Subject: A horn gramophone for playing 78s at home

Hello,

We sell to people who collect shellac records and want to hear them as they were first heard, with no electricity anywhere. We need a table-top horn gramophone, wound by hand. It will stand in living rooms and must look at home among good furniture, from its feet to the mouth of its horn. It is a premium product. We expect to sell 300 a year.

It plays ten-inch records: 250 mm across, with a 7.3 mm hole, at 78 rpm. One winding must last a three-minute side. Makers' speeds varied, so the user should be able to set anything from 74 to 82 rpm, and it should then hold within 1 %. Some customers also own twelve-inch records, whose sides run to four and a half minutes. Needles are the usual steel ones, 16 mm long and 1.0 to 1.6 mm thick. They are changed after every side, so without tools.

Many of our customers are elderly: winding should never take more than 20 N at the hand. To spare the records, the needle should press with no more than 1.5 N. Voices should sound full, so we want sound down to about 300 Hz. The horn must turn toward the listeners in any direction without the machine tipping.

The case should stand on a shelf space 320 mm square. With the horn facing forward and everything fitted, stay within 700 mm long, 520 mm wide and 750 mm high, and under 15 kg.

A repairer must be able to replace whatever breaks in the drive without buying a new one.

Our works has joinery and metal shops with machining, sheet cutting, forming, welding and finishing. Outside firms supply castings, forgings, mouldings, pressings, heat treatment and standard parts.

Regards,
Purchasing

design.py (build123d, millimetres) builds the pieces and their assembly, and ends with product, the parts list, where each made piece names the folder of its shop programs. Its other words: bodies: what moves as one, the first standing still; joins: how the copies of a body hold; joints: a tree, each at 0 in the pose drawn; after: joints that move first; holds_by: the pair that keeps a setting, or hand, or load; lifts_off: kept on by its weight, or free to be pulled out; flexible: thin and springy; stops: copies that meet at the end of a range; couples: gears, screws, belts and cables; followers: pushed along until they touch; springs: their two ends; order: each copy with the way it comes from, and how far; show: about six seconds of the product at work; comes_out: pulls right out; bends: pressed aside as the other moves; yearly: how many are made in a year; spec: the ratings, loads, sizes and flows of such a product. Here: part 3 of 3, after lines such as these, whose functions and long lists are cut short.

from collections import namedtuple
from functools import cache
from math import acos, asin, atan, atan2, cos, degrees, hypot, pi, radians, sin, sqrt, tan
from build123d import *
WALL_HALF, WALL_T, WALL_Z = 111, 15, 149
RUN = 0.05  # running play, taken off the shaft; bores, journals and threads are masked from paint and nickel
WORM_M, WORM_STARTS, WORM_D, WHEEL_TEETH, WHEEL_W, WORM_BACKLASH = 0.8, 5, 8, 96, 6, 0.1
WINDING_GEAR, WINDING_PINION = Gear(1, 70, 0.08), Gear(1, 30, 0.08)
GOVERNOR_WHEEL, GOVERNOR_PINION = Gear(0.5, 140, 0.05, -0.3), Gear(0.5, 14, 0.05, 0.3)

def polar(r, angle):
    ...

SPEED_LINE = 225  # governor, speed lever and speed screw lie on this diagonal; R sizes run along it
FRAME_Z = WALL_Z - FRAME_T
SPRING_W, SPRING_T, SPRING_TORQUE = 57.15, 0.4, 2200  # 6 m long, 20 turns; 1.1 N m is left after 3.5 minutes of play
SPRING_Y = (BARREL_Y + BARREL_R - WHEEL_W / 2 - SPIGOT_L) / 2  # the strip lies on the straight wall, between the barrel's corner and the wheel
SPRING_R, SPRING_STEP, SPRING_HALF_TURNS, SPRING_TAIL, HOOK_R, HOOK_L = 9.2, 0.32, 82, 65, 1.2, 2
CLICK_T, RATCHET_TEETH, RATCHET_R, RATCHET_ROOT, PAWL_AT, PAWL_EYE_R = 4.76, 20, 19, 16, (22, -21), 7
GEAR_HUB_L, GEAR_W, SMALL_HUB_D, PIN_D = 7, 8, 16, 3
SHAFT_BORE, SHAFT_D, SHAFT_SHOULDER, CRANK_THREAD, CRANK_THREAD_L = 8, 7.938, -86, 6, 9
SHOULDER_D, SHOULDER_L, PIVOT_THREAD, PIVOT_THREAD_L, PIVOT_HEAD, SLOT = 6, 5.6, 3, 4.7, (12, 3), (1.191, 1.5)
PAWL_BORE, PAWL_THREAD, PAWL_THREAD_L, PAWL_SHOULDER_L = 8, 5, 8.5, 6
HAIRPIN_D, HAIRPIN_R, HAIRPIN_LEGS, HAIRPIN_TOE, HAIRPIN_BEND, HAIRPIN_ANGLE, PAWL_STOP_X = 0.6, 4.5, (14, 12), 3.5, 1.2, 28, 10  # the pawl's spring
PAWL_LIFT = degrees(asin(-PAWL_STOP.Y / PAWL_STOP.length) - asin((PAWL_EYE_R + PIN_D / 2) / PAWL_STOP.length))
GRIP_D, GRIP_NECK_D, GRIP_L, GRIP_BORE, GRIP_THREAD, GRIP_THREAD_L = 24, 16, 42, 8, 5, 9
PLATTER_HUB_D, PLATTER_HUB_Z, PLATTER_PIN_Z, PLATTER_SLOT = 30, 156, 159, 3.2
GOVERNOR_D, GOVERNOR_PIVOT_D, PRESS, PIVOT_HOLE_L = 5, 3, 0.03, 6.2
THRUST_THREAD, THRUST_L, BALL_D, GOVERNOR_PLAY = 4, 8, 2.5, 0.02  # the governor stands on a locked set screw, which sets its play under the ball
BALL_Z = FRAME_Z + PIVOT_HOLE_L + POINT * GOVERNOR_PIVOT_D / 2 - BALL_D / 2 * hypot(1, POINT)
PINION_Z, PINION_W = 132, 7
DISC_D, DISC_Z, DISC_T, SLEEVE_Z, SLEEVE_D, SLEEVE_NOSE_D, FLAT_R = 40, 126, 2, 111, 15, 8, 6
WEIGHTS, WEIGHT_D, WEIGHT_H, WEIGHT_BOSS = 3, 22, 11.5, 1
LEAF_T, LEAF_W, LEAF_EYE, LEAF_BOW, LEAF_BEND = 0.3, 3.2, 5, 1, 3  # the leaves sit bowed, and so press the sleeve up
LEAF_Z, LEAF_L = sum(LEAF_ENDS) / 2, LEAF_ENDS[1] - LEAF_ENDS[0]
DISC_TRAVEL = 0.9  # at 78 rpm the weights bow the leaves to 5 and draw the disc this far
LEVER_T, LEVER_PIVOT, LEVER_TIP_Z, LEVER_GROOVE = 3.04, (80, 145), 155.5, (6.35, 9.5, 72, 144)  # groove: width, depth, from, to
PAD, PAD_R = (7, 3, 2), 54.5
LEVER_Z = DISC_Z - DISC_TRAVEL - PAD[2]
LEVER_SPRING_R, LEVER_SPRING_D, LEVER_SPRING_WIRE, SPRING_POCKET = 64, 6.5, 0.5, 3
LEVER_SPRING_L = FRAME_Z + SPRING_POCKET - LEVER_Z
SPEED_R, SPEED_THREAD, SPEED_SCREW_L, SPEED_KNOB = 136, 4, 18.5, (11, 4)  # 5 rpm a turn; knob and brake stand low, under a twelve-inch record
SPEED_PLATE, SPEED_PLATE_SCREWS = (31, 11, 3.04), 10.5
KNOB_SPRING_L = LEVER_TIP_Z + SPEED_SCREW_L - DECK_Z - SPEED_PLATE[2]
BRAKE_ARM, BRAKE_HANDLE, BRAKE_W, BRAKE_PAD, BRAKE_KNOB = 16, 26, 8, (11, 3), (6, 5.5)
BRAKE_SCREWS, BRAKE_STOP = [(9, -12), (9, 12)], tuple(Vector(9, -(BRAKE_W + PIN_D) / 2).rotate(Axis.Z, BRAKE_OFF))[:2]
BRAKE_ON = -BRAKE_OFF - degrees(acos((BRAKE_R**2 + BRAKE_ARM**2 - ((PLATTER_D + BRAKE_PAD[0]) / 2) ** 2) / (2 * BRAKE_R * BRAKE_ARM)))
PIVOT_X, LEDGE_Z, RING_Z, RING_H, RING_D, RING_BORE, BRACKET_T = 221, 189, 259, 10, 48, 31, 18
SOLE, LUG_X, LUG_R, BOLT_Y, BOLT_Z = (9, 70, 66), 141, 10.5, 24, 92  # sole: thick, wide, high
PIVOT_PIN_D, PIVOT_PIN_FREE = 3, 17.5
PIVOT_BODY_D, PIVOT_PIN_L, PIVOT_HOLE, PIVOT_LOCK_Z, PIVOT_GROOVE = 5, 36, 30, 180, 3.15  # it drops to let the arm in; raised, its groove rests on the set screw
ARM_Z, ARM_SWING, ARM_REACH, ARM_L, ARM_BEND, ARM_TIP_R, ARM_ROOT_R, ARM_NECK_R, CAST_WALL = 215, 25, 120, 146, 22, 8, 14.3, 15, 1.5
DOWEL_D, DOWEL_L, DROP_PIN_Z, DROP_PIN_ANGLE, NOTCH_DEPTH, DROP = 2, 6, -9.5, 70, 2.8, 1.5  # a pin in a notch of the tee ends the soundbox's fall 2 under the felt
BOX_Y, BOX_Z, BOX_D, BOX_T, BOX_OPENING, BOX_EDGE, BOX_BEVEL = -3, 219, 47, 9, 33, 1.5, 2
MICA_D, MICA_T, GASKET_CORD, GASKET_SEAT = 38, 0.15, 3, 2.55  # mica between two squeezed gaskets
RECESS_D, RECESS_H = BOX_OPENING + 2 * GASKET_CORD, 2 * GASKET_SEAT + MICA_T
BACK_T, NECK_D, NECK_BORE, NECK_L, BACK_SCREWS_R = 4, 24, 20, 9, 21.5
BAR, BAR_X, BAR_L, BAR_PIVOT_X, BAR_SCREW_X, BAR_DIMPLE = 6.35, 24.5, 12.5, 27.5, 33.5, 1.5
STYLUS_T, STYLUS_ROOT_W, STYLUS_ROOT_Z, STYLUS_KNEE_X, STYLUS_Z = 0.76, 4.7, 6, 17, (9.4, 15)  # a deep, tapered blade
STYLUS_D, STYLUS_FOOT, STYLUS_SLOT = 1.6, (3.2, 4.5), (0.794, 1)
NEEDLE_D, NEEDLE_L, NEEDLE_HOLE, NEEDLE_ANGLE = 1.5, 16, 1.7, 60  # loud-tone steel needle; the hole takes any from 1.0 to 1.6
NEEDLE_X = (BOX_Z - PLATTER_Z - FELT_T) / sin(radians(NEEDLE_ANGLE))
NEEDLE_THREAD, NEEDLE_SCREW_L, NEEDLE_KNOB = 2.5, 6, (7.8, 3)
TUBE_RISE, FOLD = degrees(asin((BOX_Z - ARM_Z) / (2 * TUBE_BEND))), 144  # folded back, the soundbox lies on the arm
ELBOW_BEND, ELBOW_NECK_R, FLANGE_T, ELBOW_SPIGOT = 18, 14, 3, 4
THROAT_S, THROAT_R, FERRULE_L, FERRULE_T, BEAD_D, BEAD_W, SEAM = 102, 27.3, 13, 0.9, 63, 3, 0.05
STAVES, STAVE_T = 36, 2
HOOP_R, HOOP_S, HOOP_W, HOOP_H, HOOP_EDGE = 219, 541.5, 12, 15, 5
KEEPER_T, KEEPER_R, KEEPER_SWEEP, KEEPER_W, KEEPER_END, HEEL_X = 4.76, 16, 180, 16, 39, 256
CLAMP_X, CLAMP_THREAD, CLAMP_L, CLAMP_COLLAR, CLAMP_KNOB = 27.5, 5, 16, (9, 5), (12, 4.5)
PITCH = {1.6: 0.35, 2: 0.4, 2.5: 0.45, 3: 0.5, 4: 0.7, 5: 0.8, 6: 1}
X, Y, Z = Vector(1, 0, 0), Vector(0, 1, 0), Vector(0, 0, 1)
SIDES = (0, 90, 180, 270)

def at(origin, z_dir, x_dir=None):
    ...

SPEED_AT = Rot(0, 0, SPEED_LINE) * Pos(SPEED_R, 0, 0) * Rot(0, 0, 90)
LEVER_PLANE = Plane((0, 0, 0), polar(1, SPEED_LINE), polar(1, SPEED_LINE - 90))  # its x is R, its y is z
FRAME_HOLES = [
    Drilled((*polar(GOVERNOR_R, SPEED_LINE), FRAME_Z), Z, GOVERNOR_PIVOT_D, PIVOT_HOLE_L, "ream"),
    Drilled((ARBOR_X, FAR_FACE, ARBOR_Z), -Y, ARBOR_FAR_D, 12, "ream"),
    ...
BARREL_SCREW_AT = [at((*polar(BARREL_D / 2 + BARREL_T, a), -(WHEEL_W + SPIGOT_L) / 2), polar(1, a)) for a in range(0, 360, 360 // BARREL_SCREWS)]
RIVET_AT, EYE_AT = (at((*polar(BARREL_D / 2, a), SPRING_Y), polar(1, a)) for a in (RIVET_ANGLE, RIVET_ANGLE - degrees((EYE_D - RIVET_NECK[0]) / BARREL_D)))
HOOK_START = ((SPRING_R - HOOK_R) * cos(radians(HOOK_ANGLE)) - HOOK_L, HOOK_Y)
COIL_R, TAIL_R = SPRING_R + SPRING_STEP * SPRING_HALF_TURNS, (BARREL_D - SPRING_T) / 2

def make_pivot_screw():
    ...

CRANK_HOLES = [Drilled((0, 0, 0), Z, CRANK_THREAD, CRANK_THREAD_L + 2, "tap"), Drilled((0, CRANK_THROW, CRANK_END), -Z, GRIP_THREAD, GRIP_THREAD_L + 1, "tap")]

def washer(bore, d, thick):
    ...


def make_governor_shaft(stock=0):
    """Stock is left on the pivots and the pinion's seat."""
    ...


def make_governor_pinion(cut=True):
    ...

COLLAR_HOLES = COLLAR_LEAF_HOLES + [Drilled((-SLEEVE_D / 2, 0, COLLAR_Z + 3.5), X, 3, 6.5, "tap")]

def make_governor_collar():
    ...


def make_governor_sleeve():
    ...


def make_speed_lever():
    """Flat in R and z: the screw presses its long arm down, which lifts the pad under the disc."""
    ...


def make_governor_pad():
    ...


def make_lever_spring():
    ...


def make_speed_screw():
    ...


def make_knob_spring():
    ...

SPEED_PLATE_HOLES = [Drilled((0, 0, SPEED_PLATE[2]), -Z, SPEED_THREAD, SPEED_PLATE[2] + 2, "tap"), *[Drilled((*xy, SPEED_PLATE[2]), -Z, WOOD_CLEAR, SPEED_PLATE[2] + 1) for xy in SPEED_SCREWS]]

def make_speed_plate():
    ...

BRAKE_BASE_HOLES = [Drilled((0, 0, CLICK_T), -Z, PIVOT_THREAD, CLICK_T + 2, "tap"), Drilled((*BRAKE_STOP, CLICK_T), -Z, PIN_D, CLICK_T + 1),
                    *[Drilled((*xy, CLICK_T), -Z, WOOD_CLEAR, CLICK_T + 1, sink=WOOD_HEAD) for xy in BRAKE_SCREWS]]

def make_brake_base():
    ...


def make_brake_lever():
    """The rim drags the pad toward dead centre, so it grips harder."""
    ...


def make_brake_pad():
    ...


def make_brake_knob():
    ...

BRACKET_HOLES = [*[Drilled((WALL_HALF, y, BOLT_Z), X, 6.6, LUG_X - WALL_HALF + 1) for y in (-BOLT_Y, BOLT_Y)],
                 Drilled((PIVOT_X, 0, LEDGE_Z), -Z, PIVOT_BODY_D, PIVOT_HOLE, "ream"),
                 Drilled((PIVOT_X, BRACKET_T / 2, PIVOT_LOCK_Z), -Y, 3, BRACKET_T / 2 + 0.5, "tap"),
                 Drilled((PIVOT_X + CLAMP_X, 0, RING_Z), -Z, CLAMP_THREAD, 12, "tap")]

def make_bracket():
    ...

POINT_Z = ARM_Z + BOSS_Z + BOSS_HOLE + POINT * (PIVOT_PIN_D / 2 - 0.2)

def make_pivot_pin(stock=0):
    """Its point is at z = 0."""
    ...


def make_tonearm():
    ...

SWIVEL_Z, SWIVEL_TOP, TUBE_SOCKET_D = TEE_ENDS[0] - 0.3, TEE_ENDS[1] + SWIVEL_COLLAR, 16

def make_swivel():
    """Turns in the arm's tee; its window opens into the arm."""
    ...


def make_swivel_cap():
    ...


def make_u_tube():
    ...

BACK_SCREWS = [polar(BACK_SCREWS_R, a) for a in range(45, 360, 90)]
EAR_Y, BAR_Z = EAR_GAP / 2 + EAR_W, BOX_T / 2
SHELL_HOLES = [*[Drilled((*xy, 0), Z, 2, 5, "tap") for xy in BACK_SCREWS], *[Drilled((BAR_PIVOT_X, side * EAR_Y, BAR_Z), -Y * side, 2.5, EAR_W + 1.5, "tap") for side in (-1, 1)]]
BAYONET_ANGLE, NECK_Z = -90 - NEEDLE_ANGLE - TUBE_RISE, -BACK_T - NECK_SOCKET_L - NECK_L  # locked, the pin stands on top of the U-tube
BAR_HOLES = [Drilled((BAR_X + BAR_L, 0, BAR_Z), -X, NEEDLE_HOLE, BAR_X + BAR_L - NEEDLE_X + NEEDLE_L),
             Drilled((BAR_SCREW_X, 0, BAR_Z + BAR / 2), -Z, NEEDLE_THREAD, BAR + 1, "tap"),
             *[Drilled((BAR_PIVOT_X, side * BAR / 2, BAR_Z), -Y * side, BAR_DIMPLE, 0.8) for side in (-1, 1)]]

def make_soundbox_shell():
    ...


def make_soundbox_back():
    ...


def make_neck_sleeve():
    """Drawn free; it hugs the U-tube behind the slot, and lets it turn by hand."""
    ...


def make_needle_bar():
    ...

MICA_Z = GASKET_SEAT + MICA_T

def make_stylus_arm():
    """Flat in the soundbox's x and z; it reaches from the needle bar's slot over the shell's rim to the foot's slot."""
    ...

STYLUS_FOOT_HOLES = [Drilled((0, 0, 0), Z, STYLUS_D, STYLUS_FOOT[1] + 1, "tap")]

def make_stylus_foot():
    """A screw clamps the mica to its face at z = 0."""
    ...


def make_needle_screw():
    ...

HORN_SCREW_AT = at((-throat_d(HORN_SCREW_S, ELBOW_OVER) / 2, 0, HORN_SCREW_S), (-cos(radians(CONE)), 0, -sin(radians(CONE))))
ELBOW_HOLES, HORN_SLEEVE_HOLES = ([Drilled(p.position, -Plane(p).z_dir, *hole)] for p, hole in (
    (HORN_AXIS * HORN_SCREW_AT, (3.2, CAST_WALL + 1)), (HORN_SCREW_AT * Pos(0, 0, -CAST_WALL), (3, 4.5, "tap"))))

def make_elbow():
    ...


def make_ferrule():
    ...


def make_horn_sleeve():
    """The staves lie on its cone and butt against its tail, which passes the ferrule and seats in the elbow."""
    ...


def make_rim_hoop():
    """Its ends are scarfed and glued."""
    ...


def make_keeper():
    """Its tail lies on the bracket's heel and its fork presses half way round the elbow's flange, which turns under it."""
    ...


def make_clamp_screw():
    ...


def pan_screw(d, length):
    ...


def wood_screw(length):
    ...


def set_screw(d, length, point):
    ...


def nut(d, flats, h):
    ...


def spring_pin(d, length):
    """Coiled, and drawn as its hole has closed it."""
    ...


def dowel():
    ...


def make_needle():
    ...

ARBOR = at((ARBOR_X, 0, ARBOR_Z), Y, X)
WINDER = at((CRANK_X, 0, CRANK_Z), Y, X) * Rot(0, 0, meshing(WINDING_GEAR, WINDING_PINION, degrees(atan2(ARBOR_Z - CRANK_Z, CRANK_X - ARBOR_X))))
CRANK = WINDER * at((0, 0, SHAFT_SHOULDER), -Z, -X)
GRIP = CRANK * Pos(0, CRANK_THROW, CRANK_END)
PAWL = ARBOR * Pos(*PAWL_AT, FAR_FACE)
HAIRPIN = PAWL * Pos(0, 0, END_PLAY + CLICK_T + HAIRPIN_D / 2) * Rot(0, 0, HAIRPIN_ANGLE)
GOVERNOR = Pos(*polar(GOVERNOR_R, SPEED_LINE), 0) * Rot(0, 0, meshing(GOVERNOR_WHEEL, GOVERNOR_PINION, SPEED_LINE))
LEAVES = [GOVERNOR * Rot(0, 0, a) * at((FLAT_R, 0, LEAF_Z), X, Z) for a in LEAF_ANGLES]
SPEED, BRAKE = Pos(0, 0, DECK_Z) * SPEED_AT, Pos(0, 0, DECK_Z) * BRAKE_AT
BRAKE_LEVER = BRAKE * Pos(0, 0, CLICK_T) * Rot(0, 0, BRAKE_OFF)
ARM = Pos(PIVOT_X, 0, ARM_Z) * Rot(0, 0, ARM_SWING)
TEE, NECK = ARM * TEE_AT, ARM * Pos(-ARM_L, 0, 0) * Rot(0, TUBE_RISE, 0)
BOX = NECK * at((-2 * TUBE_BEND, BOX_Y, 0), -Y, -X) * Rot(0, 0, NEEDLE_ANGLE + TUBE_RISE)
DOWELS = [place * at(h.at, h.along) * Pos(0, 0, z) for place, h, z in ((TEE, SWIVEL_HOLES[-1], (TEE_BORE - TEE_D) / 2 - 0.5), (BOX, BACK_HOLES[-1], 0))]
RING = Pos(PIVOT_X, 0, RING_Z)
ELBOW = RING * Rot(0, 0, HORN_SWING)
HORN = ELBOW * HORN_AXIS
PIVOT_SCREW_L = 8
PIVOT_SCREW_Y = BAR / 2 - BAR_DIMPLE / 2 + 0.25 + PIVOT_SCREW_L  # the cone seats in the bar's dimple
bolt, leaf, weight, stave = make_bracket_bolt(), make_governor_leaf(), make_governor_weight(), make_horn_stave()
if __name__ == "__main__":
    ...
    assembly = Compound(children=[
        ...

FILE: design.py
        GOVERNOR * Pos(0, 0, BALL_Z) * Sphere(BALL_D / 2),  # Thrust ball-1
        GOVERNOR * make_governor_shaft(),  # Governor shaft-1
        GOVERNOR * Pos(0, 0, PINION_Z) * make_governor_pinion(),  # Governor pinion-1
        GOVERNOR * make_governor_collar(),  # Governor collar-1

        GOVERNOR * make_governor_sleeve(),  # Governor sleeve-1
        *[place * leaf for place in LEAVES],  # Governor leaf
        *[place * Pos(0, 0, LEAF_BOW + LEAF_T) * weight for place in LEAVES],  # Governor weight
        *[place * at((0, 0, LEAF_BOW), -Z) * pan_screw(2, 5) for place in LEAVES],  # Weight screw
        *[place * Pos(x, 0, LEAF_T) * pan_screw(2, 3) for x in (-LEAF_L / 2, LEAF_L / 2) for place in LEAVES],  # Leaf screw
        *[place * Pos(0, 0, 5) * set_screw(3, 5, 0.4) for place in (GOVERNOR * at(((RUN - GOVERNOR_D) / 2, 0, COLLAR_HOLES[-1].at[2]), -X), at((PIVOT_X, PIVOT_PIN_D / 2, PIVOT_LOCK_Z), Y))],  # Set screw
        LEVER_PLANE.location * Pos(0, 0, -LEVER_T / 2) * make_speed_lever(),  # Speed lever-1
        Rot(0, 0, SPEED_LINE) * Pos(PAD_R, 0, LEVER_Z) * make_governor_pad(),  # Governor pad-1
        Pos(*polar(LEVER_SPRING_R, SPEED_LINE), LEVER_Z) * make_lever_spring(),  # Lever spring-1
        SPEED * make_speed_plate(),  # Speed plate-1
        SPEED * Pos(0, 0, SPEED_PLATE[2]) * make_knob_spring(),  # Knob spring-1

        SPEED_AT * Pos(0, 0, LEVER_TIP_Z + SPEED_SCREW_L) * make_speed_screw(),  # Speed screw-1
        BRAKE * make_brake_base(),  # Brake base-1
        *[BRAKE * Pos(*xy, CLICK_T) * wood_screw(16) for xy in BRAKE_SCREWS],  # Brake screw
        BRAKE * Pos(*BRAKE_STOP, 0) * spring_pin(PIN_D, 10),  # Stop pin-1
        BRAKE_LEVER * make_brake_lever(),  # Brake lever-1
        BRAKE_LEVER * make_pivot_screw(),  # Pivot screw-1
        BRAKE_LEVER * Pos(0, 0, CLICK_T) * washer(6.4, 12, 0.5),  # Wave washer-1
        BRAKE_LEVER * Pos(BRAKE_ARM, 0, CLICK_T) * make_brake_pad(),  # Brake pad-1
        BRAKE_LEVER * Pos(-BRAKE_HANDLE, 0, CLICK_T) * make_brake_knob(),  # Brake knob-1
        Pos(0, 0, 0) * make_bracket(),  # Bracket-1
        *[at((LUG_X, y, BOLT_Z), X) * bolt for y in (-BOLT_Y, BOLT_Y)],  # Bracket bolt
        *[at((WALL_HALF - WALL_T, y, BOLT_Z), -X) * washer(6.4, 18, 1.6) for y in (-BOLT_Y, BOLT_Y)],  # Bracket washer
        *[at((WALL_HALF - WALL_T - 1.6, y, BOLT_Z), -X) * nut(6, 10, 5.2) for y in (-BOLT_Y, BOLT_Y)],  # Bracket nut
        Pos(PIVOT_X, 0, POINT_Z) * make_pivot_pin(),  # Pivot pin-1
        ARM * make_tonearm(),  # Tonearm-1
        TEE * make_swivel(),  # Swivel-1
        TEE * at((0, 0, SWIVEL_Z), -Z) * make_swivel_cap(),  # Swivel cap-1
        NECK * make_u_tube(),  # U-tube-1
        DOWELS[0] * dowel(),  # Drop pin-1
        DOWELS[1] * dowel(),  # Bayonet pin-1
        BOX * make_soundbox_shell(),  # Soundbox shell-1
        BOX * make_soundbox_back(),  # Soundbox back-1
        *[BOX * at((*xy, -BACK_T), -Z) * pan_screw(2, 8) for xy in BACK_SCREWS],  # Back screw
        BOX * Pos(0, 0, NECK_Z) * make_neck_sleeve(),  # Neck sleeve-1
        *[BOX * Pos(0, 0, z) * Torus((BOX_OPENING + GASKET_CORD) / 2, GASKET_CORD / 2) for z in (GASKET_SEAT / 2, RECESS_H - GASKET_SEAT / 2)],  # Gasket
        BOX * Pos(0, 0, GASKET_SEAT) * washer(STYLUS_D, MICA_D, MICA_T),  # Diaphragm-1
        BOX * make_needle_bar(),  # Needle bar-1
        BOX * at((0, STYLUS_T / 2, 0), -Y, X) * make_stylus_arm(),  # Stylus arm-1
        BOX * Pos(0, 0, MICA_Z) * make_stylus_foot(),  # Stylus foot-1
        BOX * at((0, 0, GASKET_SEAT), -Z) * pan_screw(STYLUS_D, 3),  # Stylus screw-1
        *[BOX * at((BAR_PIVOT_X, side * PIVOT_SCREW_Y, BAR_Z), Y * side) * set_screw(2.5, PIVOT_SCREW_L, 1) for side in (-1, 1)],  # Bar pivot
        *[BOX * at((BAR_PIVOT_X, side * EAR_Y, BAR_Z), Y * side) * nut(2.5, 5, 1.25) for side in (-1, 1)],  # Lock nut
        BOX * at((NEEDLE_X - NEEDLE_L, 0, BAR_Z - (NEEDLE_HOLE - NEEDLE_D) / 2), X) * make_needle(),  # Needle-1
        BOX * Pos(BAR_SCREW_X, 0, BAR_Z - NEEDLE_HOLE / 2 + NEEDLE_D + NEEDLE_SCREW_L) * make_needle_screw(),  # Needle screw-1
        ELBOW * make_elbow(),  # Elbow-1
        HORN * make_ferrule(),  # Ferrule-1
        HORN * make_horn_sleeve(),  # Horn sleeve-1
        HORN * HORN_SCREW_AT * pan_screw(3, 5),  # Horn screw-1
        *[HORN * Rot(0, 0, k * 360 / STAVES) * stave for k in range(STAVES)],  # Horn stave
        HORN * Pos(0, 0, HOOP_S) * make_rim_hoop(),  # Rim hoop-1
        RING * Pos(0, 0, FLANGE_T) * make_keeper(),  # Keeper-1
        RING * Pos(CLAMP_X, 0, FLANGE_T + KEEPER_T) * make_clamp_screw(),  # Clamp screw-1
    ])


# ---------------------------------------------------------------- the product
def made(material, finish, *names, **more):
    return {name: {"folder": name.lower().replace(" ", "_").replace("-", "_"), "material": material, "finish": finish, **more} for name in names}


def copies(name, count, first=1):
    return [f"{name}-{k}" for k in range(first, first + count)]


def one(*names):
    return [name if name[-1].isdigit() else f"{name}-1" for name in names]


def joined(how, *pairs):
    return [[*one(*pair), how] for pair in pairs]


def point(place, *xyz):
    return (place * Pos(*xyz)).position if xyz else place.position


def way(place, *xyz):
    return point(place, *(xyz or Z)) - place.position


def put(names, direction=None, travel=40, **more):
    return {"put": one(*[names] if isinstance(names, str) else names), **({"from": direction, "travel": travel} if direction else {}), **more}


def group(name, steps, **how):
    return [{"group": name, "steps": steps}, {"put": [f"@{name}"], **how}]


def hinge(name, on, moves, place, **more):
    return {"name": name, "type": "hinge", "on": on, "moves": moves, "at": point(place), "axis": way(place), **more}


def screw(name, on, moves, place, d, range_, **more):
    return hinge(name, on, moves, place, type="screw", pitch=PITCH[d], range=range_, comes_out=True, **more)


def thread(d, male, start, end):
    return {"male": male, "d": d, "pitch": PITCH[d], "from": start, "to": end}


def tapped(holes):
    return [thread(h.d, False, h.at, Vector(h.at) + Vector(h.along) * h.depth) for h in holes if h.kind == "tap"]


OAK, DARK_OAK, NICKEL, BLACK = "teak", "mahogany", "chrome", "black paint"
BRASS, SHEET_BRASS, CAST_BRASS, TURNING_STEEL = "brass C360", "brass C260", "brass CC754S", "free-cutting steel 11SMnPb30"
OUT = [way(Rot(0, 0, a), 0, -1, 0) for a in SIDES]
WALLS = ["Side wall-1", "Back wall-1", "Far wall-1", "Front wall-1"]
STAVE_NAMES = copies("Horn stave", STAVES)
RATIO = WHEEL_TEETH / WORM_STARTS

CASE_STEPS = [
    put("Floor"), *[put(f"Plinth-{k + 1}", OUT[k], 60) for k in range(4)], put(copies("Foot", 4), -Z),
    put(WALLS, Z, 130), put(copies("Post", 4), Z, 130), put(copies("Base screw", 8), -Z, 55), *[put(f"Cornice-{k + 1}", OUT[k]) for k in range(4)],
    put("Crank plate-1", -Y), put(copies("Plate screw", 2), -Y),
    put("Bracket", X, 60), put(copies("Bracket bolt", 2), X, 60), put(copies("Bracket washer", 2), -X, 20), put(copies("Bracket nut", 2), -X, 20)]
BARREL_STEPS = [
    put("Barrel"), put("Barrel bush", -Y, 10), put("Spring rivet", -way(ARBOR * RIVET_AT), 10), put("Mainspring", in_place="wound"), put("Main wheel", Y),
    *[put(f"Small screw-{k + 1}", way(ARBOR * p), 15) for k, p in enumerate(BARREL_SCREW_AT)]]
GOVERNOR_STEPS = [
    put("Governor shaft"), put("Governor pinion", Z, 20), put("Governor sleeve", -Z, 120), put("Governor collar", -Z, 30), put("Set screw-1", way(GOVERNOR, -1, 0, 0), 10),
    *[step for k, p in enumerate(LEAVES, 1) for step in (
        *group(f"leaf {k}", [put(f"Governor leaf-{k}"), put(f"Governor weight-{k}", way(p), 20), put(f"Weight screw-{k}", -way(p), 10)], **{"from": way(p), "travel": 30}),
        put([f"Leaf screw-{k}", f"Leaf screw-{k + WEIGHTS}"], way(p), 10))]]
MOTOR_STEPS = [
    put("Frame"),
    *group("spindle", [put("Spindle"), put("Governor wheel", Z, 70), put("Cross pin-2", X), put(["Top inner ring", "Top outer ring"], Z, 50), put(["Foot inner ring", "Foot outer ring"], -Z)],
           **{"from": -Z, "travel": 170}), put("Cross pin-3", X, 20), put("Thrust ball", -Z, 10),
    *group("governor", GOVERNOR_STEPS, **{"from": -Z, "travel": 130}), put("Lever spring", -Z, 120),
    *group("speed lever", [put("Speed lever"), put("Governor pad", Z, 3)], path=[-6 * Z, 60 * LEVER_PLANE.x_dir]), put("Cross pin-4", LEVER_PLANE.z_dir, 20),
    put("Foot plate", -Z, 20), put([*copies("Pillar screw", 2), "Thrust screw"], -Z), put("Thrust nut", -Z),
    *group("barrel", BARREL_STEPS, **{"from": X, "travel": 100}),
    *group("arbor", [put("Arbor"), put("Key", X, 10)], **{"from": Y, "travel": 150}), put(copies("Arbor clip", 2), -X, 20), put("Ratchet", Y),
    put(["Pawl", "Pawl stop"], Y), put("Pawl spring", Y), put("Pawl screw", Y), put("Winding gear", Y), put("End washer", Y), put("End screw", Y),
    *group("winder", [put("Winding shaft"), put("Winding pinion", Y, 60), put("Cross pin-1", way(WINDER, 1, 0, 0), 20)], **{"from": Y, "travel": 170}),
    put("Shaft clip", way(WINDER, -1, 0, 0), 20)]
DECK_STEPS = [
    put("Motor board"), *[put(f"Top rail-{k + 1}", OUT[k]) for k in range(4)], *group("motor", MOTOR_STEPS, **{"from": -Z, "travel": 60}), put(copies("Motor screw", 3), Z),
    put("Speed plate", Z), put(copies("Plate screw", 2, 3), Z), put("Knob spring", Z), put("Speed screw", Z), put("Brake base", Z), put([*copies("Brake screw", 2), "Stop pin"], Z),
    *group("brake", [put("Brake lever"), put(["Brake knob", "Brake pad"], Z), put("Small screw-4", Z)], **{"from": Z, "travel": 30}), put("Wave washer", Z), put("Pivot screw", Z)]
SOUNDBOX_STEPS = [
    put("Soundbox shell"), *[put(name, -way(BOX), 15) for name in ("Gasket-2", "Diaphragm", "Gasket-1")],
    *group("needle bar", [put("Needle bar"), put("Stylus arm", way(BOX), 15), put("Stylus foot", -way(BOX), 10)], **{"from": way(BOX), "travel": 20}),
    *[put(f"{name}-{k}", way(BOX, 0, side, 0), 12) for name in ("Bar pivot", "Lock nut") for k, side in ((1, -1), (2, 1))],
    *[put(names, -way(BOX), 20) for names in ("Stylus screw-1", "Soundbox back", copies("Back screw", 4), "Neck sleeve")], put("Bayonet pin", -way(DOWELS[1]), 20),
    put("Needle", way(BOX, 1, 0, 0), 15), put("Needle screw", way(BOX), 15)]
HORN_STEPS = [
    put("Elbow"),
    *group("bell", [put("Horn sleeve"), *[put(name, way(HORN, *polar(1, k * 360 / STAVES), 0), 60) for k, name in enumerate(STAVE_NAMES)],
                    put("Ferrule", -way(HORN)), put("Rim hoop", -way(HORN), HOOP_S)], **{"from": way(HORN), "travel": 40}),
    put("Horn screw", way(HORN * HORN_SCREW_AT), 10)]

product = {
    "name": "Horn gramophone",
    "yearly": 300,
    "pieces": {
        **made("oak", DARK_OAK, "Foot", "Plinth", "Post", "Cornice", "Top rail", "Grip"),
        **made("plywood", DARK_OAK, "Floor", "Front wall", "Side wall", "Back wall", "Motor board"),  # oak-faced
        **made("plywood", DARK_OAK, "Far wall", folder="front_wall"),
        **made("plywood", OAK, "Horn stave"),
        **made("oak", OAK, "Rim hoop"),
        **made("cast iron", BLACK, "Frame", threads=tapped(FRAME_HOLES)),
        **made("cast iron", BLACK, "Bracket", threads=tapped(BRACKET_HOLES)),
        **made("cast iron", NICKEL, "Platter"),
        **made("phosphor bronze", "bronze", "Main wheel"),
        **made("phosphor bronze", "bronze", "Barrel bush", set=True),
        **made("mild steel S235", "steel", "Spring rivet", set=True),
        **made(BRASS, "brass", "Foot plate", "Governor wheel", "Governor collar", "Governor sleeve", "Governor weight"),
        **made(BRASS, NICKEL, "Crank plate", "Brake lever", "Brake knob", "Swivel", "Swivel cap", "Soundbox back", "Ferrule"),
        **made(BRASS, "brass", "Horn sleeve", threads=tapped(HORN_SLEEVE_HOLES)),
        **made(BRASS, "brass", "Stylus foot", threads=tapped(STYLUS_FOOT_HOLES)),
        **made("structural steel S355", NICKEL, "Keeper"),
        **made(BRASS, NICKEL, "Soundbox shell", threads=tapped(SHELL_HOLES)),
        **made(BRASS, NICKEL, "Speed plate", threads=tapped(SPEED_PLATE_HOLES)),
        **made(BRASS, NICKEL, "Brake base", threads=tapped(BRAKE_BASE_HOLES)),
        **made(BRASS, "brass", "Speed screw", threads=[thread(SPEED_THREAD, True, 0 * Z, -SPEED_SCREW_L * Z)]),
        **made(BRASS, NICKEL, "Needle screw", threads=[thread(NEEDLE_THREAD, True, 0 * Z, -NEEDLE_SCREW_L * Z)]),
        **made(BRASS, NICKEL, "Clamp screw", threads=[thread(CLAMP_THREAD, True, 0 * Z, -CLAMP_L * Z)]),
        **made(CAST_BRASS, NICKEL, "Tonearm", "Elbow"),
        **made(SHEET_BRASS, NICKEL, "U-tube"),
        **made("alloy steel 42CrMo4", "steel", "Spindle"),  # bar bought quenched and tempered
        **made("alloy steel 42CrMo4", "steel", "Winding shaft", threads=[thread(CRANK_THREAD, True, SHAFT_SHOULDER * Z, (SHAFT_SHOULDER - CRANK_THREAD_L) * Z)]),
        **made("tool steel O1", "steel", "Pivot pin"),
        **made("steel C45", "steel", "Arbor", "Winding gear", "Winding pinion", "Governor shaft", "Governor pinion"),
        **made("steel C45", "blackened steel", "Ratchet", "Pawl"),
        **made(TURNING_STEEL, NICKEL, "Pivot screw", threads=[thread(PIVOT_THREAD, True, 0 * Z, -PIVOT_THREAD_L * Z)]),
        **made(TURNING_STEEL, "zinc steel", "Pawl screw", threads=[thread(PAWL_THREAD, True, 0 * Z, -PAWL_THREAD_L * Z)]),
        **made(TURNING_STEEL, NICKEL, "Grip screw", threads=[thread(GRIP_THREAD, True, 0 * Z, -GRIP_THREAD_L * Z)]),
        **made(TURNING_STEEL, NICKEL, "Bracket bolt"),
        **made("alloy steel 42CrMo4", NICKEL, "Crank", threads=tapped(CRANK_HOLES)),
        **made("steel C45", NICKEL, "Stylus arm"),
        **made("mild steel S235", NICKEL, "Needle bar", threads=tapped(BAR_HOLES)),
        **made("mild steel S235", "zinc steel", "Speed lever"),
        **made("steel DC01", "zinc steel", "Barrel"),
        **made("spring steel", "blackened steel", "Mainspring", "Governor leaf", flexible=True),
        **made("spring steel", "steel", "Lever spring", "Knob spring"),
        **made("spring steel", "steel", "Pawl spring", flexible=True),
        **made("felt", "#1f7040 felt", "Felt"),
        **made("leather", "brown leather", "Governor pad", "Brake pad"),
        **made("rubber NR", "black rubber", "Neck sleeve"),
        **{name: {"bought": size} for name, size in {
            "Base screw": "WOOD 3x50", "Board screw": "WOOD 3x35", "Brake screw": "WOOD 3x16", "Motor screw": "ISO10642 M5x20", "Pillar screw": "ISO10642 M5x20",
            "Small screw": "ISO7045 M3x6", "End screw": "ISO7045 M5x10", "Weight screw": "ISO7045 M2x5", "Leaf screw": "ISO7045 M2x3", "Back screw": "ISO7045 M2x8",
            "Set screw": "ISO4026 M3x5", "Thrust screw": "ISO4026 M4x8", "Thrust nut": "ISO4035 M4", "Bracket nut": "ISO4032 M6", "Stylus screw": "ISO7045 M1.6x3",
            "Lock nut": "ISO4035 M2.5", "Wave washer": "DIN137 M6", "Arbor clip": "DIN6799 8", "Shaft clip": "DIN6799 6",
            "Horn screw": "ISO7045 M3x5", "Drop pin": "ISO2338 2x6", "Bayonet pin": "ISO2338 2x6", "Thrust ball": "BALL 2.5", "Gasket": "ORING 33x3",
            "Top inner ring": "BEARING 608", "Top outer ring": "BEARING 608", "Foot inner ring": "BEARING 624", "Foot outer ring": "BEARING 624"}.items()},
        **{name: {"bought": f"coiled spring pin ISO 8748 {size}", "material": "spring steel", "finish": "steel"}
           for name, size in {"Cross pin": "3x16", "Pawl stop": "3x16", "Stop pin": "3x10"}.items()},
        "Key": {"bought": "parallel key DIN 6885 A 4x4x20", "material": "steel C45", "finish": "steel"},
        "End washer": {"bought": "large washer DIN 9021 M5", "material": "mild steel S235", "finish": NICKEL},
        "Bracket washer": {"bought": "large washer ISO 7093 M6", "material": "mild steel S235", "finish": "zinc steel"},

        "Plate screw": {"bought": "round-head wood screw DIN 96 3x12", "material": "brass", "finish": NICKEL,
                        "threads": [{"male": True, "d": 3, "pitch": -1.35, "from": -2 * Z, "to": -12 * Z}]},
        "Bar pivot": {"bought": "cone-point set screw ISO 4027 M2.5x8", "material": "steel", "finish": "steel", "threads": [thread(2.5, True, 0 * Z, (1 - PIVOT_SCREW_L) * Z)]},
        "Needle": {"bought": "steel gramophone needle 1.5 x 16", "material": "hardened steel", "finish": "steel"},
        "Diaphragm": {"bought": "mica diaphragm 38 x 0.15", "material": "mica", "finish": "clear", "grams": 0.5, "flexible": True},
    },
    "bodies": {
        "case": [],
        "winding shaft": one("Winding shaft", "Winding pinion", "Shaft clip", "Cross pin-1"),
        "crank": one("Crank", "Grip screw"),
        "grip": one("Grip"),
        "arbor": one("Arbor", *copies("Arbor clip", 2), "Key", "Ratchet", "Winding gear", "End washer", "End screw"),
        "pawl": one("Pawl"),
        "barrel": one("Main wheel", "Barrel", "Barrel bush", "Mainspring", "Spring rivet", *copies("Small screw", 3)),
        "spindle": one("Spindle", "Governor wheel", "Cross pin-2", "Cross pin-3", "Top inner ring", "Foot inner ring"),
        "platter": one("Platter", "Felt"),
        # the weights fly out 4 mm and the leaves' upper ends go with the sleeve
        "governor": one("Governor shaft", "Governor pinion", "Governor collar", "Set screw-1", *[c for n in ("Governor leaf", "Governor weight", "Weight screw", "Leaf screw") for c in copies(n, WEIGHTS)]),
        "sleeve": one("Governor sleeve", *copies("Leaf screw", WEIGHTS, WEIGHTS + 1)),
        "speed lever": one("Speed lever", "Governor pad"),
        "speed screw": one("Speed screw"),
        "brake": one("Brake lever", "Brake pad", "Brake knob", "Small screw-4"),
        "arm": one("Tonearm"),
        "gooseneck": one("Swivel", "Swivel cap", "Small screw-5", "Drop pin", "U-tube"),
        "soundbox": one("Soundbox shell", "Soundbox back", "Bayonet pin", "Neck sleeve", "Diaphragm",
                        *copies("Back screw", 4), *[c for n in ("Gasket", "Bar pivot", "Lock nut") for c in copies(n, 2)]),
        "needle bar": one("Needle bar", "Stylus arm", "Stylus foot", "Stylus screw"),
        "needle screw": one("Needle screw"),
        "needle": one("Needle"),
        "horn": one("Elbow", "Ferrule", "Horn sleeve", "Horn screw", "Rim hoop", *STAVE_NAMES),
    },
    "joins": [
        # wax seals the stylus screw and grease the swivels
        *joined("glue", *[pair for k in range(4) for n, m in [(k + 1, (k + 1) % 4 + 1)] for pair in (
            (f"Plinth-{n}", f"Plinth-{m}"), (f"Plinth-{n}", "Floor"), (f"Plinth-{n}", WALLS[k]), (f"Foot-{m}", f"Plinth-{(k + 2) % 4 + 1}"), (f"Foot-{n}", f"Plinth-{(k + 2) % 4 + 1}"),
            (f"Post-{n}", WALLS[(k + 1) % 4]), (f"Post-{n}", WALLS[(k + 2) % 4]), (f"Cornice-{n}", WALLS[k]), (f"Top rail-{n}", "Motor board"))]),
        *joined("glue", *[pair for k, name in enumerate(STAVE_NAMES) for pair in ((name, STAVE_NAMES[k - 1]), (name, "Rim hoop"), (name, "Ferrule"), (name, "Horn sleeve"))]),
        *joined("glue", ("Felt", "Platter"), ("Governor pad", "Speed lever"), ("Neck sleeve", "Soundbox back")),
        *joined("glue", ("Set screw-1", "Governor collar"), *[pair for k in (1, 2, 3) for pair in (  # thread locker
            (f"Small screw-{k}", "Main wheel"), (f"Weight screw-{k}", f"Governor weight-{k}"), (f"Leaf screw-{k}", "Governor collar"), (f"Leaf screw-{k + WEIGHTS}", "Governor sleeve"))]),
        *joined("solder", ("U-tube", "Swivel"), ("Stylus arm", "Needle bar"), ("Stylus arm", "Stylus foot")),  # soft solder in sockets and slots
        *joined("stake", ("Barrel bush", "Barrel"), ("Spring rivet", "Barrel")),
        *joined("press", ("Cross pin-1", "Winding shaft"), ("Cross pin-1", "Winding pinion"), ("Cross pin-2", "Spindle"), ("Cross pin-2", "Governor wheel"), ("Cross pin-3", "Spindle"),
                ("Cross pin-4", "Frame"), ("Pawl stop", "Frame"), ("Stop pin", "Brake base"), ("Brake knob", "Brake lever"),
                ("Governor pinion", "Governor shaft"), ("Top inner ring", "Spindle"), ("Foot inner ring", "Spindle"), ("Drop pin", "Swivel"), ("Bayonet pin", "Soundbox back")),
    ],
    "joints": [
        hinge("wind", "case", "winding shaft", WINDER),
        screw("crank off", "winding shaft", "crank", CRANK, CRANK_THREAD, [0, 3400]),
        hinge("grip", "crank", "grip", GRIP),
        hinge("arbor", "case", "arbor", ARBOR),
        hinge("pawl", "case", "pawl", PAWL, range=[0, PAWL_LIFT]),
        hinge("barrel", "case", "barrel", ARBOR),  # it runs on the arbor, about the same axis
        hinge("turntable", "case", "spindle", at((0, 0, FRAME_Z), -Z)),
        {"name": "platter off", "type": "slide", "on": "spindle", "moves": "platter", "at": (0, 0, PLATTER_HUB_Z), "axis": Z, "range": [0, 32], "lifts_off": True, "comes_out": True, "after": {"arm": 60}},
        hinge("governor", "case", "governor", GOVERNOR * Pos(0, 0, FRAME_Z)),
        {"name": "disc", "type": "slide", "on": "governor", "moves": "sleeve", "at": point(GOVERNOR, 0, 0, DISC_Z), "axis": -Z, "range": [0, DISC_TRAVEL],
         "holds_by": "load"},  # with the speed screw backed off it goes on to 2.2
        screw("speed", "case", "speed screw", SPEED, SPEED_THREAD, [-720, 6600], holds_by=one("Knob spring", "Speed screw")),
        hinge("speed lever", "case", "speed lever", LEVER_PLANE.location * Pos(*LEVER_PIVOT, 0), range=[-1.5, 2.9]),
        hinge("brake", "case", "brake", BRAKE_LEVER, range=[0, BRAKE_ON], holds_by=one("Wave washer", "Brake lever")),
        hinge("arm", "case", "arm", ARM, range=[-ARM_REACH - ARM_SWING, ARM_REACH - ARM_SWING], after={"lift": 15}),
        hinge("lift", "arm", "gooseneck", TEE, range=[-DROP, FOLD], after={"arm": 20}),
        hinge("bayonet", "gooseneck", "soundbox", BOX, range=[0, 90], after={"lift": 60}, holds_by=one("Neck sleeve", "U-tube")),  # playing turns it toward 0; at 90 it pulls off
        hinge("stylus", "soundbox", "needle bar", BOX * at((BAR_PIVOT_X, 0, BAR_Z), Y), range=[-0.25, 0.25]),  # a loud groove swings the needle 0.08 each way
        screw("needle clamp", "needle bar", "needle screw", BOX * Pos(BAR_SCREW_X, 0, BAR_Z), NEEDLE_THREAD, [0, 2100]),
        {"name": "needle out", "type": "slide", "on": "needle bar", "moves": "needle", "at": point(BOX, NEEDLE_X, 0, BAR_Z), "axis": way(BOX, 1, 0, 0), "range": [0, 9], "comes_out": True,
         "after": {"lift": FOLD, "needle clamp": 180}, "holds_by": one("Needle screw", "Needle")},
        hinge("horn", "case", "horn", RING, holds_by=one("Keeper", "Elbow")),  # it swings with the clamp screw tight; that is taken out to lift the horn off
    ],
    "stops": [
        {"joint": "pawl", "at": PAWL_LIFT, "between": one("Pawl", "Pawl stop")},
        {"joint": "brake", "at": 0, "between": one("Brake lever", "Stop pin")},
        {"joint": "brake", "at": BRAKE_ON, "between": one("Brake pad", "Platter")},
        {"joint": "disc", "at": 0, "between": one("Governor sleeve", "Governor pinion")},
        {"joint": "disc", "at": DISC_TRAVEL, "between": one("Governor sleeve", "Governor pad")},
        *[{"joint": "bayonet", "at": angle, "between": one("Bayonet pin", "U-tube")} for angle in (0, 90)],
        {"joint": "lift", "at": -DROP, "between": one("Drop pin", "Tonearm")},
        {"joint": "lift", "at": FOLD, "between": one("Soundbox back", "Tonearm")},
        {"joint": "arm", "at": ARM_REACH - ARM_SWING, "between": one("Tonearm", "Bracket")},
        {"joint": "arm", "at": -ARM_REACH - ARM_SWING, "between": one("Tonearm", "Bracket")},
    ],
    "couples": [
        {"follows": "arbor", "drive": "wind", "ratio": -WINDING_PINION.teeth / WINDING_GEAR.teeth, "between": one("Winding gear", "Winding pinion")},
        {"follows": "barrel", "drive": "turntable", "ratio": -1 / RATIO, "between": one("Main wheel", "Spindle")},
        {"follows": "governor", "drive": "turntable", "ratio": GOVERNOR_WHEEL.teeth / GOVERNOR_PINION.teeth, "between": one("Governor pinion", "Governor wheel")},
    ],
    "followers": [
        {"joint": "pawl", "between": one("Pawl", "Ratchet"), "toward": -1},
        {"joint": "speed lever", "between": one("Speed lever", "Speed screw"), "toward": 1},
    ],
    "bends": [one("Diaphragm", name) for name in ("Stylus foot", "Stylus screw")],
    "springs": [
        {"copy": "Mainspring-1", "from": ["arbor", point(ARBOR, *HOOK_START, SPRING_Y)], "to": ["barrel", point(ARBOR, *polar(TAIL_R, SPRING_TAIL), SPRING_Y)]},
        {"copy": "Pawl spring-1", "from": ["case", point(HAIRPIN, -HAIRPIN_LEGS[1], -HAIRPIN_R, 0)], "to": ["pawl", point(HAIRPIN, -HAIRPIN_LEGS[0], HAIRPIN_R, -HAIRPIN_TOE)]},
        {"copy": "Knob spring-1", "from": ["case", point(SPEED, 0, 0, SPEED_PLATE[2])], "to": ["speed screw", point(SPEED, 0, 0, SPEED_PLATE[2] + KNOB_SPRING_L)]},
        {"copy": "Lever spring-1", "from": ["speed lever", (*polar(LEVER_SPRING_R, SPEED_LINE), LEVER_Z)], "to": ["case", (*polar(LEVER_SPRING_R, SPEED_LINE), LEVER_Z + LEVER_SPRING_L)]},
        *[{"copy": f"Governor leaf-{k}", "from": ["governor", point(p, -LEAF_L / 2, 0, 0)], "to": ["sleeve", point(p, LEAF_L / 2, 0, 0)]} for k, p in enumerate(LEAVES, 1)],
    ],
    "order": [
        *CASE_STEPS, *group("deck", DECK_STEPS, path=[-4 * X, 150 * Z]), put(copies("Board screw", 4), Z),
        *group("platter", [put("Platter"), put("Felt", Z)], **{"from": Z, "travel": 40}),
        *group("crank", [put("Crank"), put("Grip", -Y), put("Grip screw", -Y, 60)], **{"from": -Y, "travel": 70}),
        put("Pivot pin", Z, 90), put("Tonearm", path=[-6 * Z, -120 * Y], aside={"Pivot pin-1": -12 * Z}), put("Set screw-2", Y, 15),
        *group("gooseneck", [put("U-tube"), put("Swivel", -way(TEE), 30),
                             *group("soundbox", SOUNDBOX_STEPS, turn={"at": point(BOX), "axis": way(BOX), "angle": 90}, **{"from": way(BOX), "travel": 30})], path=[25 * way(TEE), 100 * Z]),
        put("Drop pin", -way(DOWELS[0]), 10), put("Swivel cap", -way(TEE), 15), put("Small screw-5", -way(TEE), 15),
        *group("horn", HORN_STEPS, **{"from": Z, "travel": 40}), put("Keeper", path=[1 * Z, 40 * X]), put("Clamp screw", Z, 25),
    ],
    "show": [
        {"move": {"lift": 100, "brake": BRAKE_ON}, "seconds": 0.8},
        {"move": {"wind": 720}, "seconds": 1.4},
        {"move": {"brake": 0, "arm": 3}, "seconds": 0.4},
        {"move": {"lift": 0, "turntable": 360, "disc": DISC_TRAVEL}, "seconds": 0.8, "steady": True},
        {"move": {"turntable": 1800, "arm": -12}, "seconds": 3.1, "steady": True},
    ],
    "spec": {
        "loads": [{"joint": "wind", "newton_metres": 3}],
        "work": [{"drive": "wind", "by": "hand", "out": "arbor", "travel": 360 * WINDING_PINION.teeth / WINDING_GEAR.teeth, "newtons": SPRING_TORQUE}],
        "flows": [{"of": "air", "bar": 0, "in": point(BOX, 0, 0, -BACK_T / 2), "out": point(RING), "bore": 12},
                  {"of": "air", "bar": 0, "in": point(RING), "out": point(HORN, 0, 0, THROAT_S), "bore": 20}],
    },
}
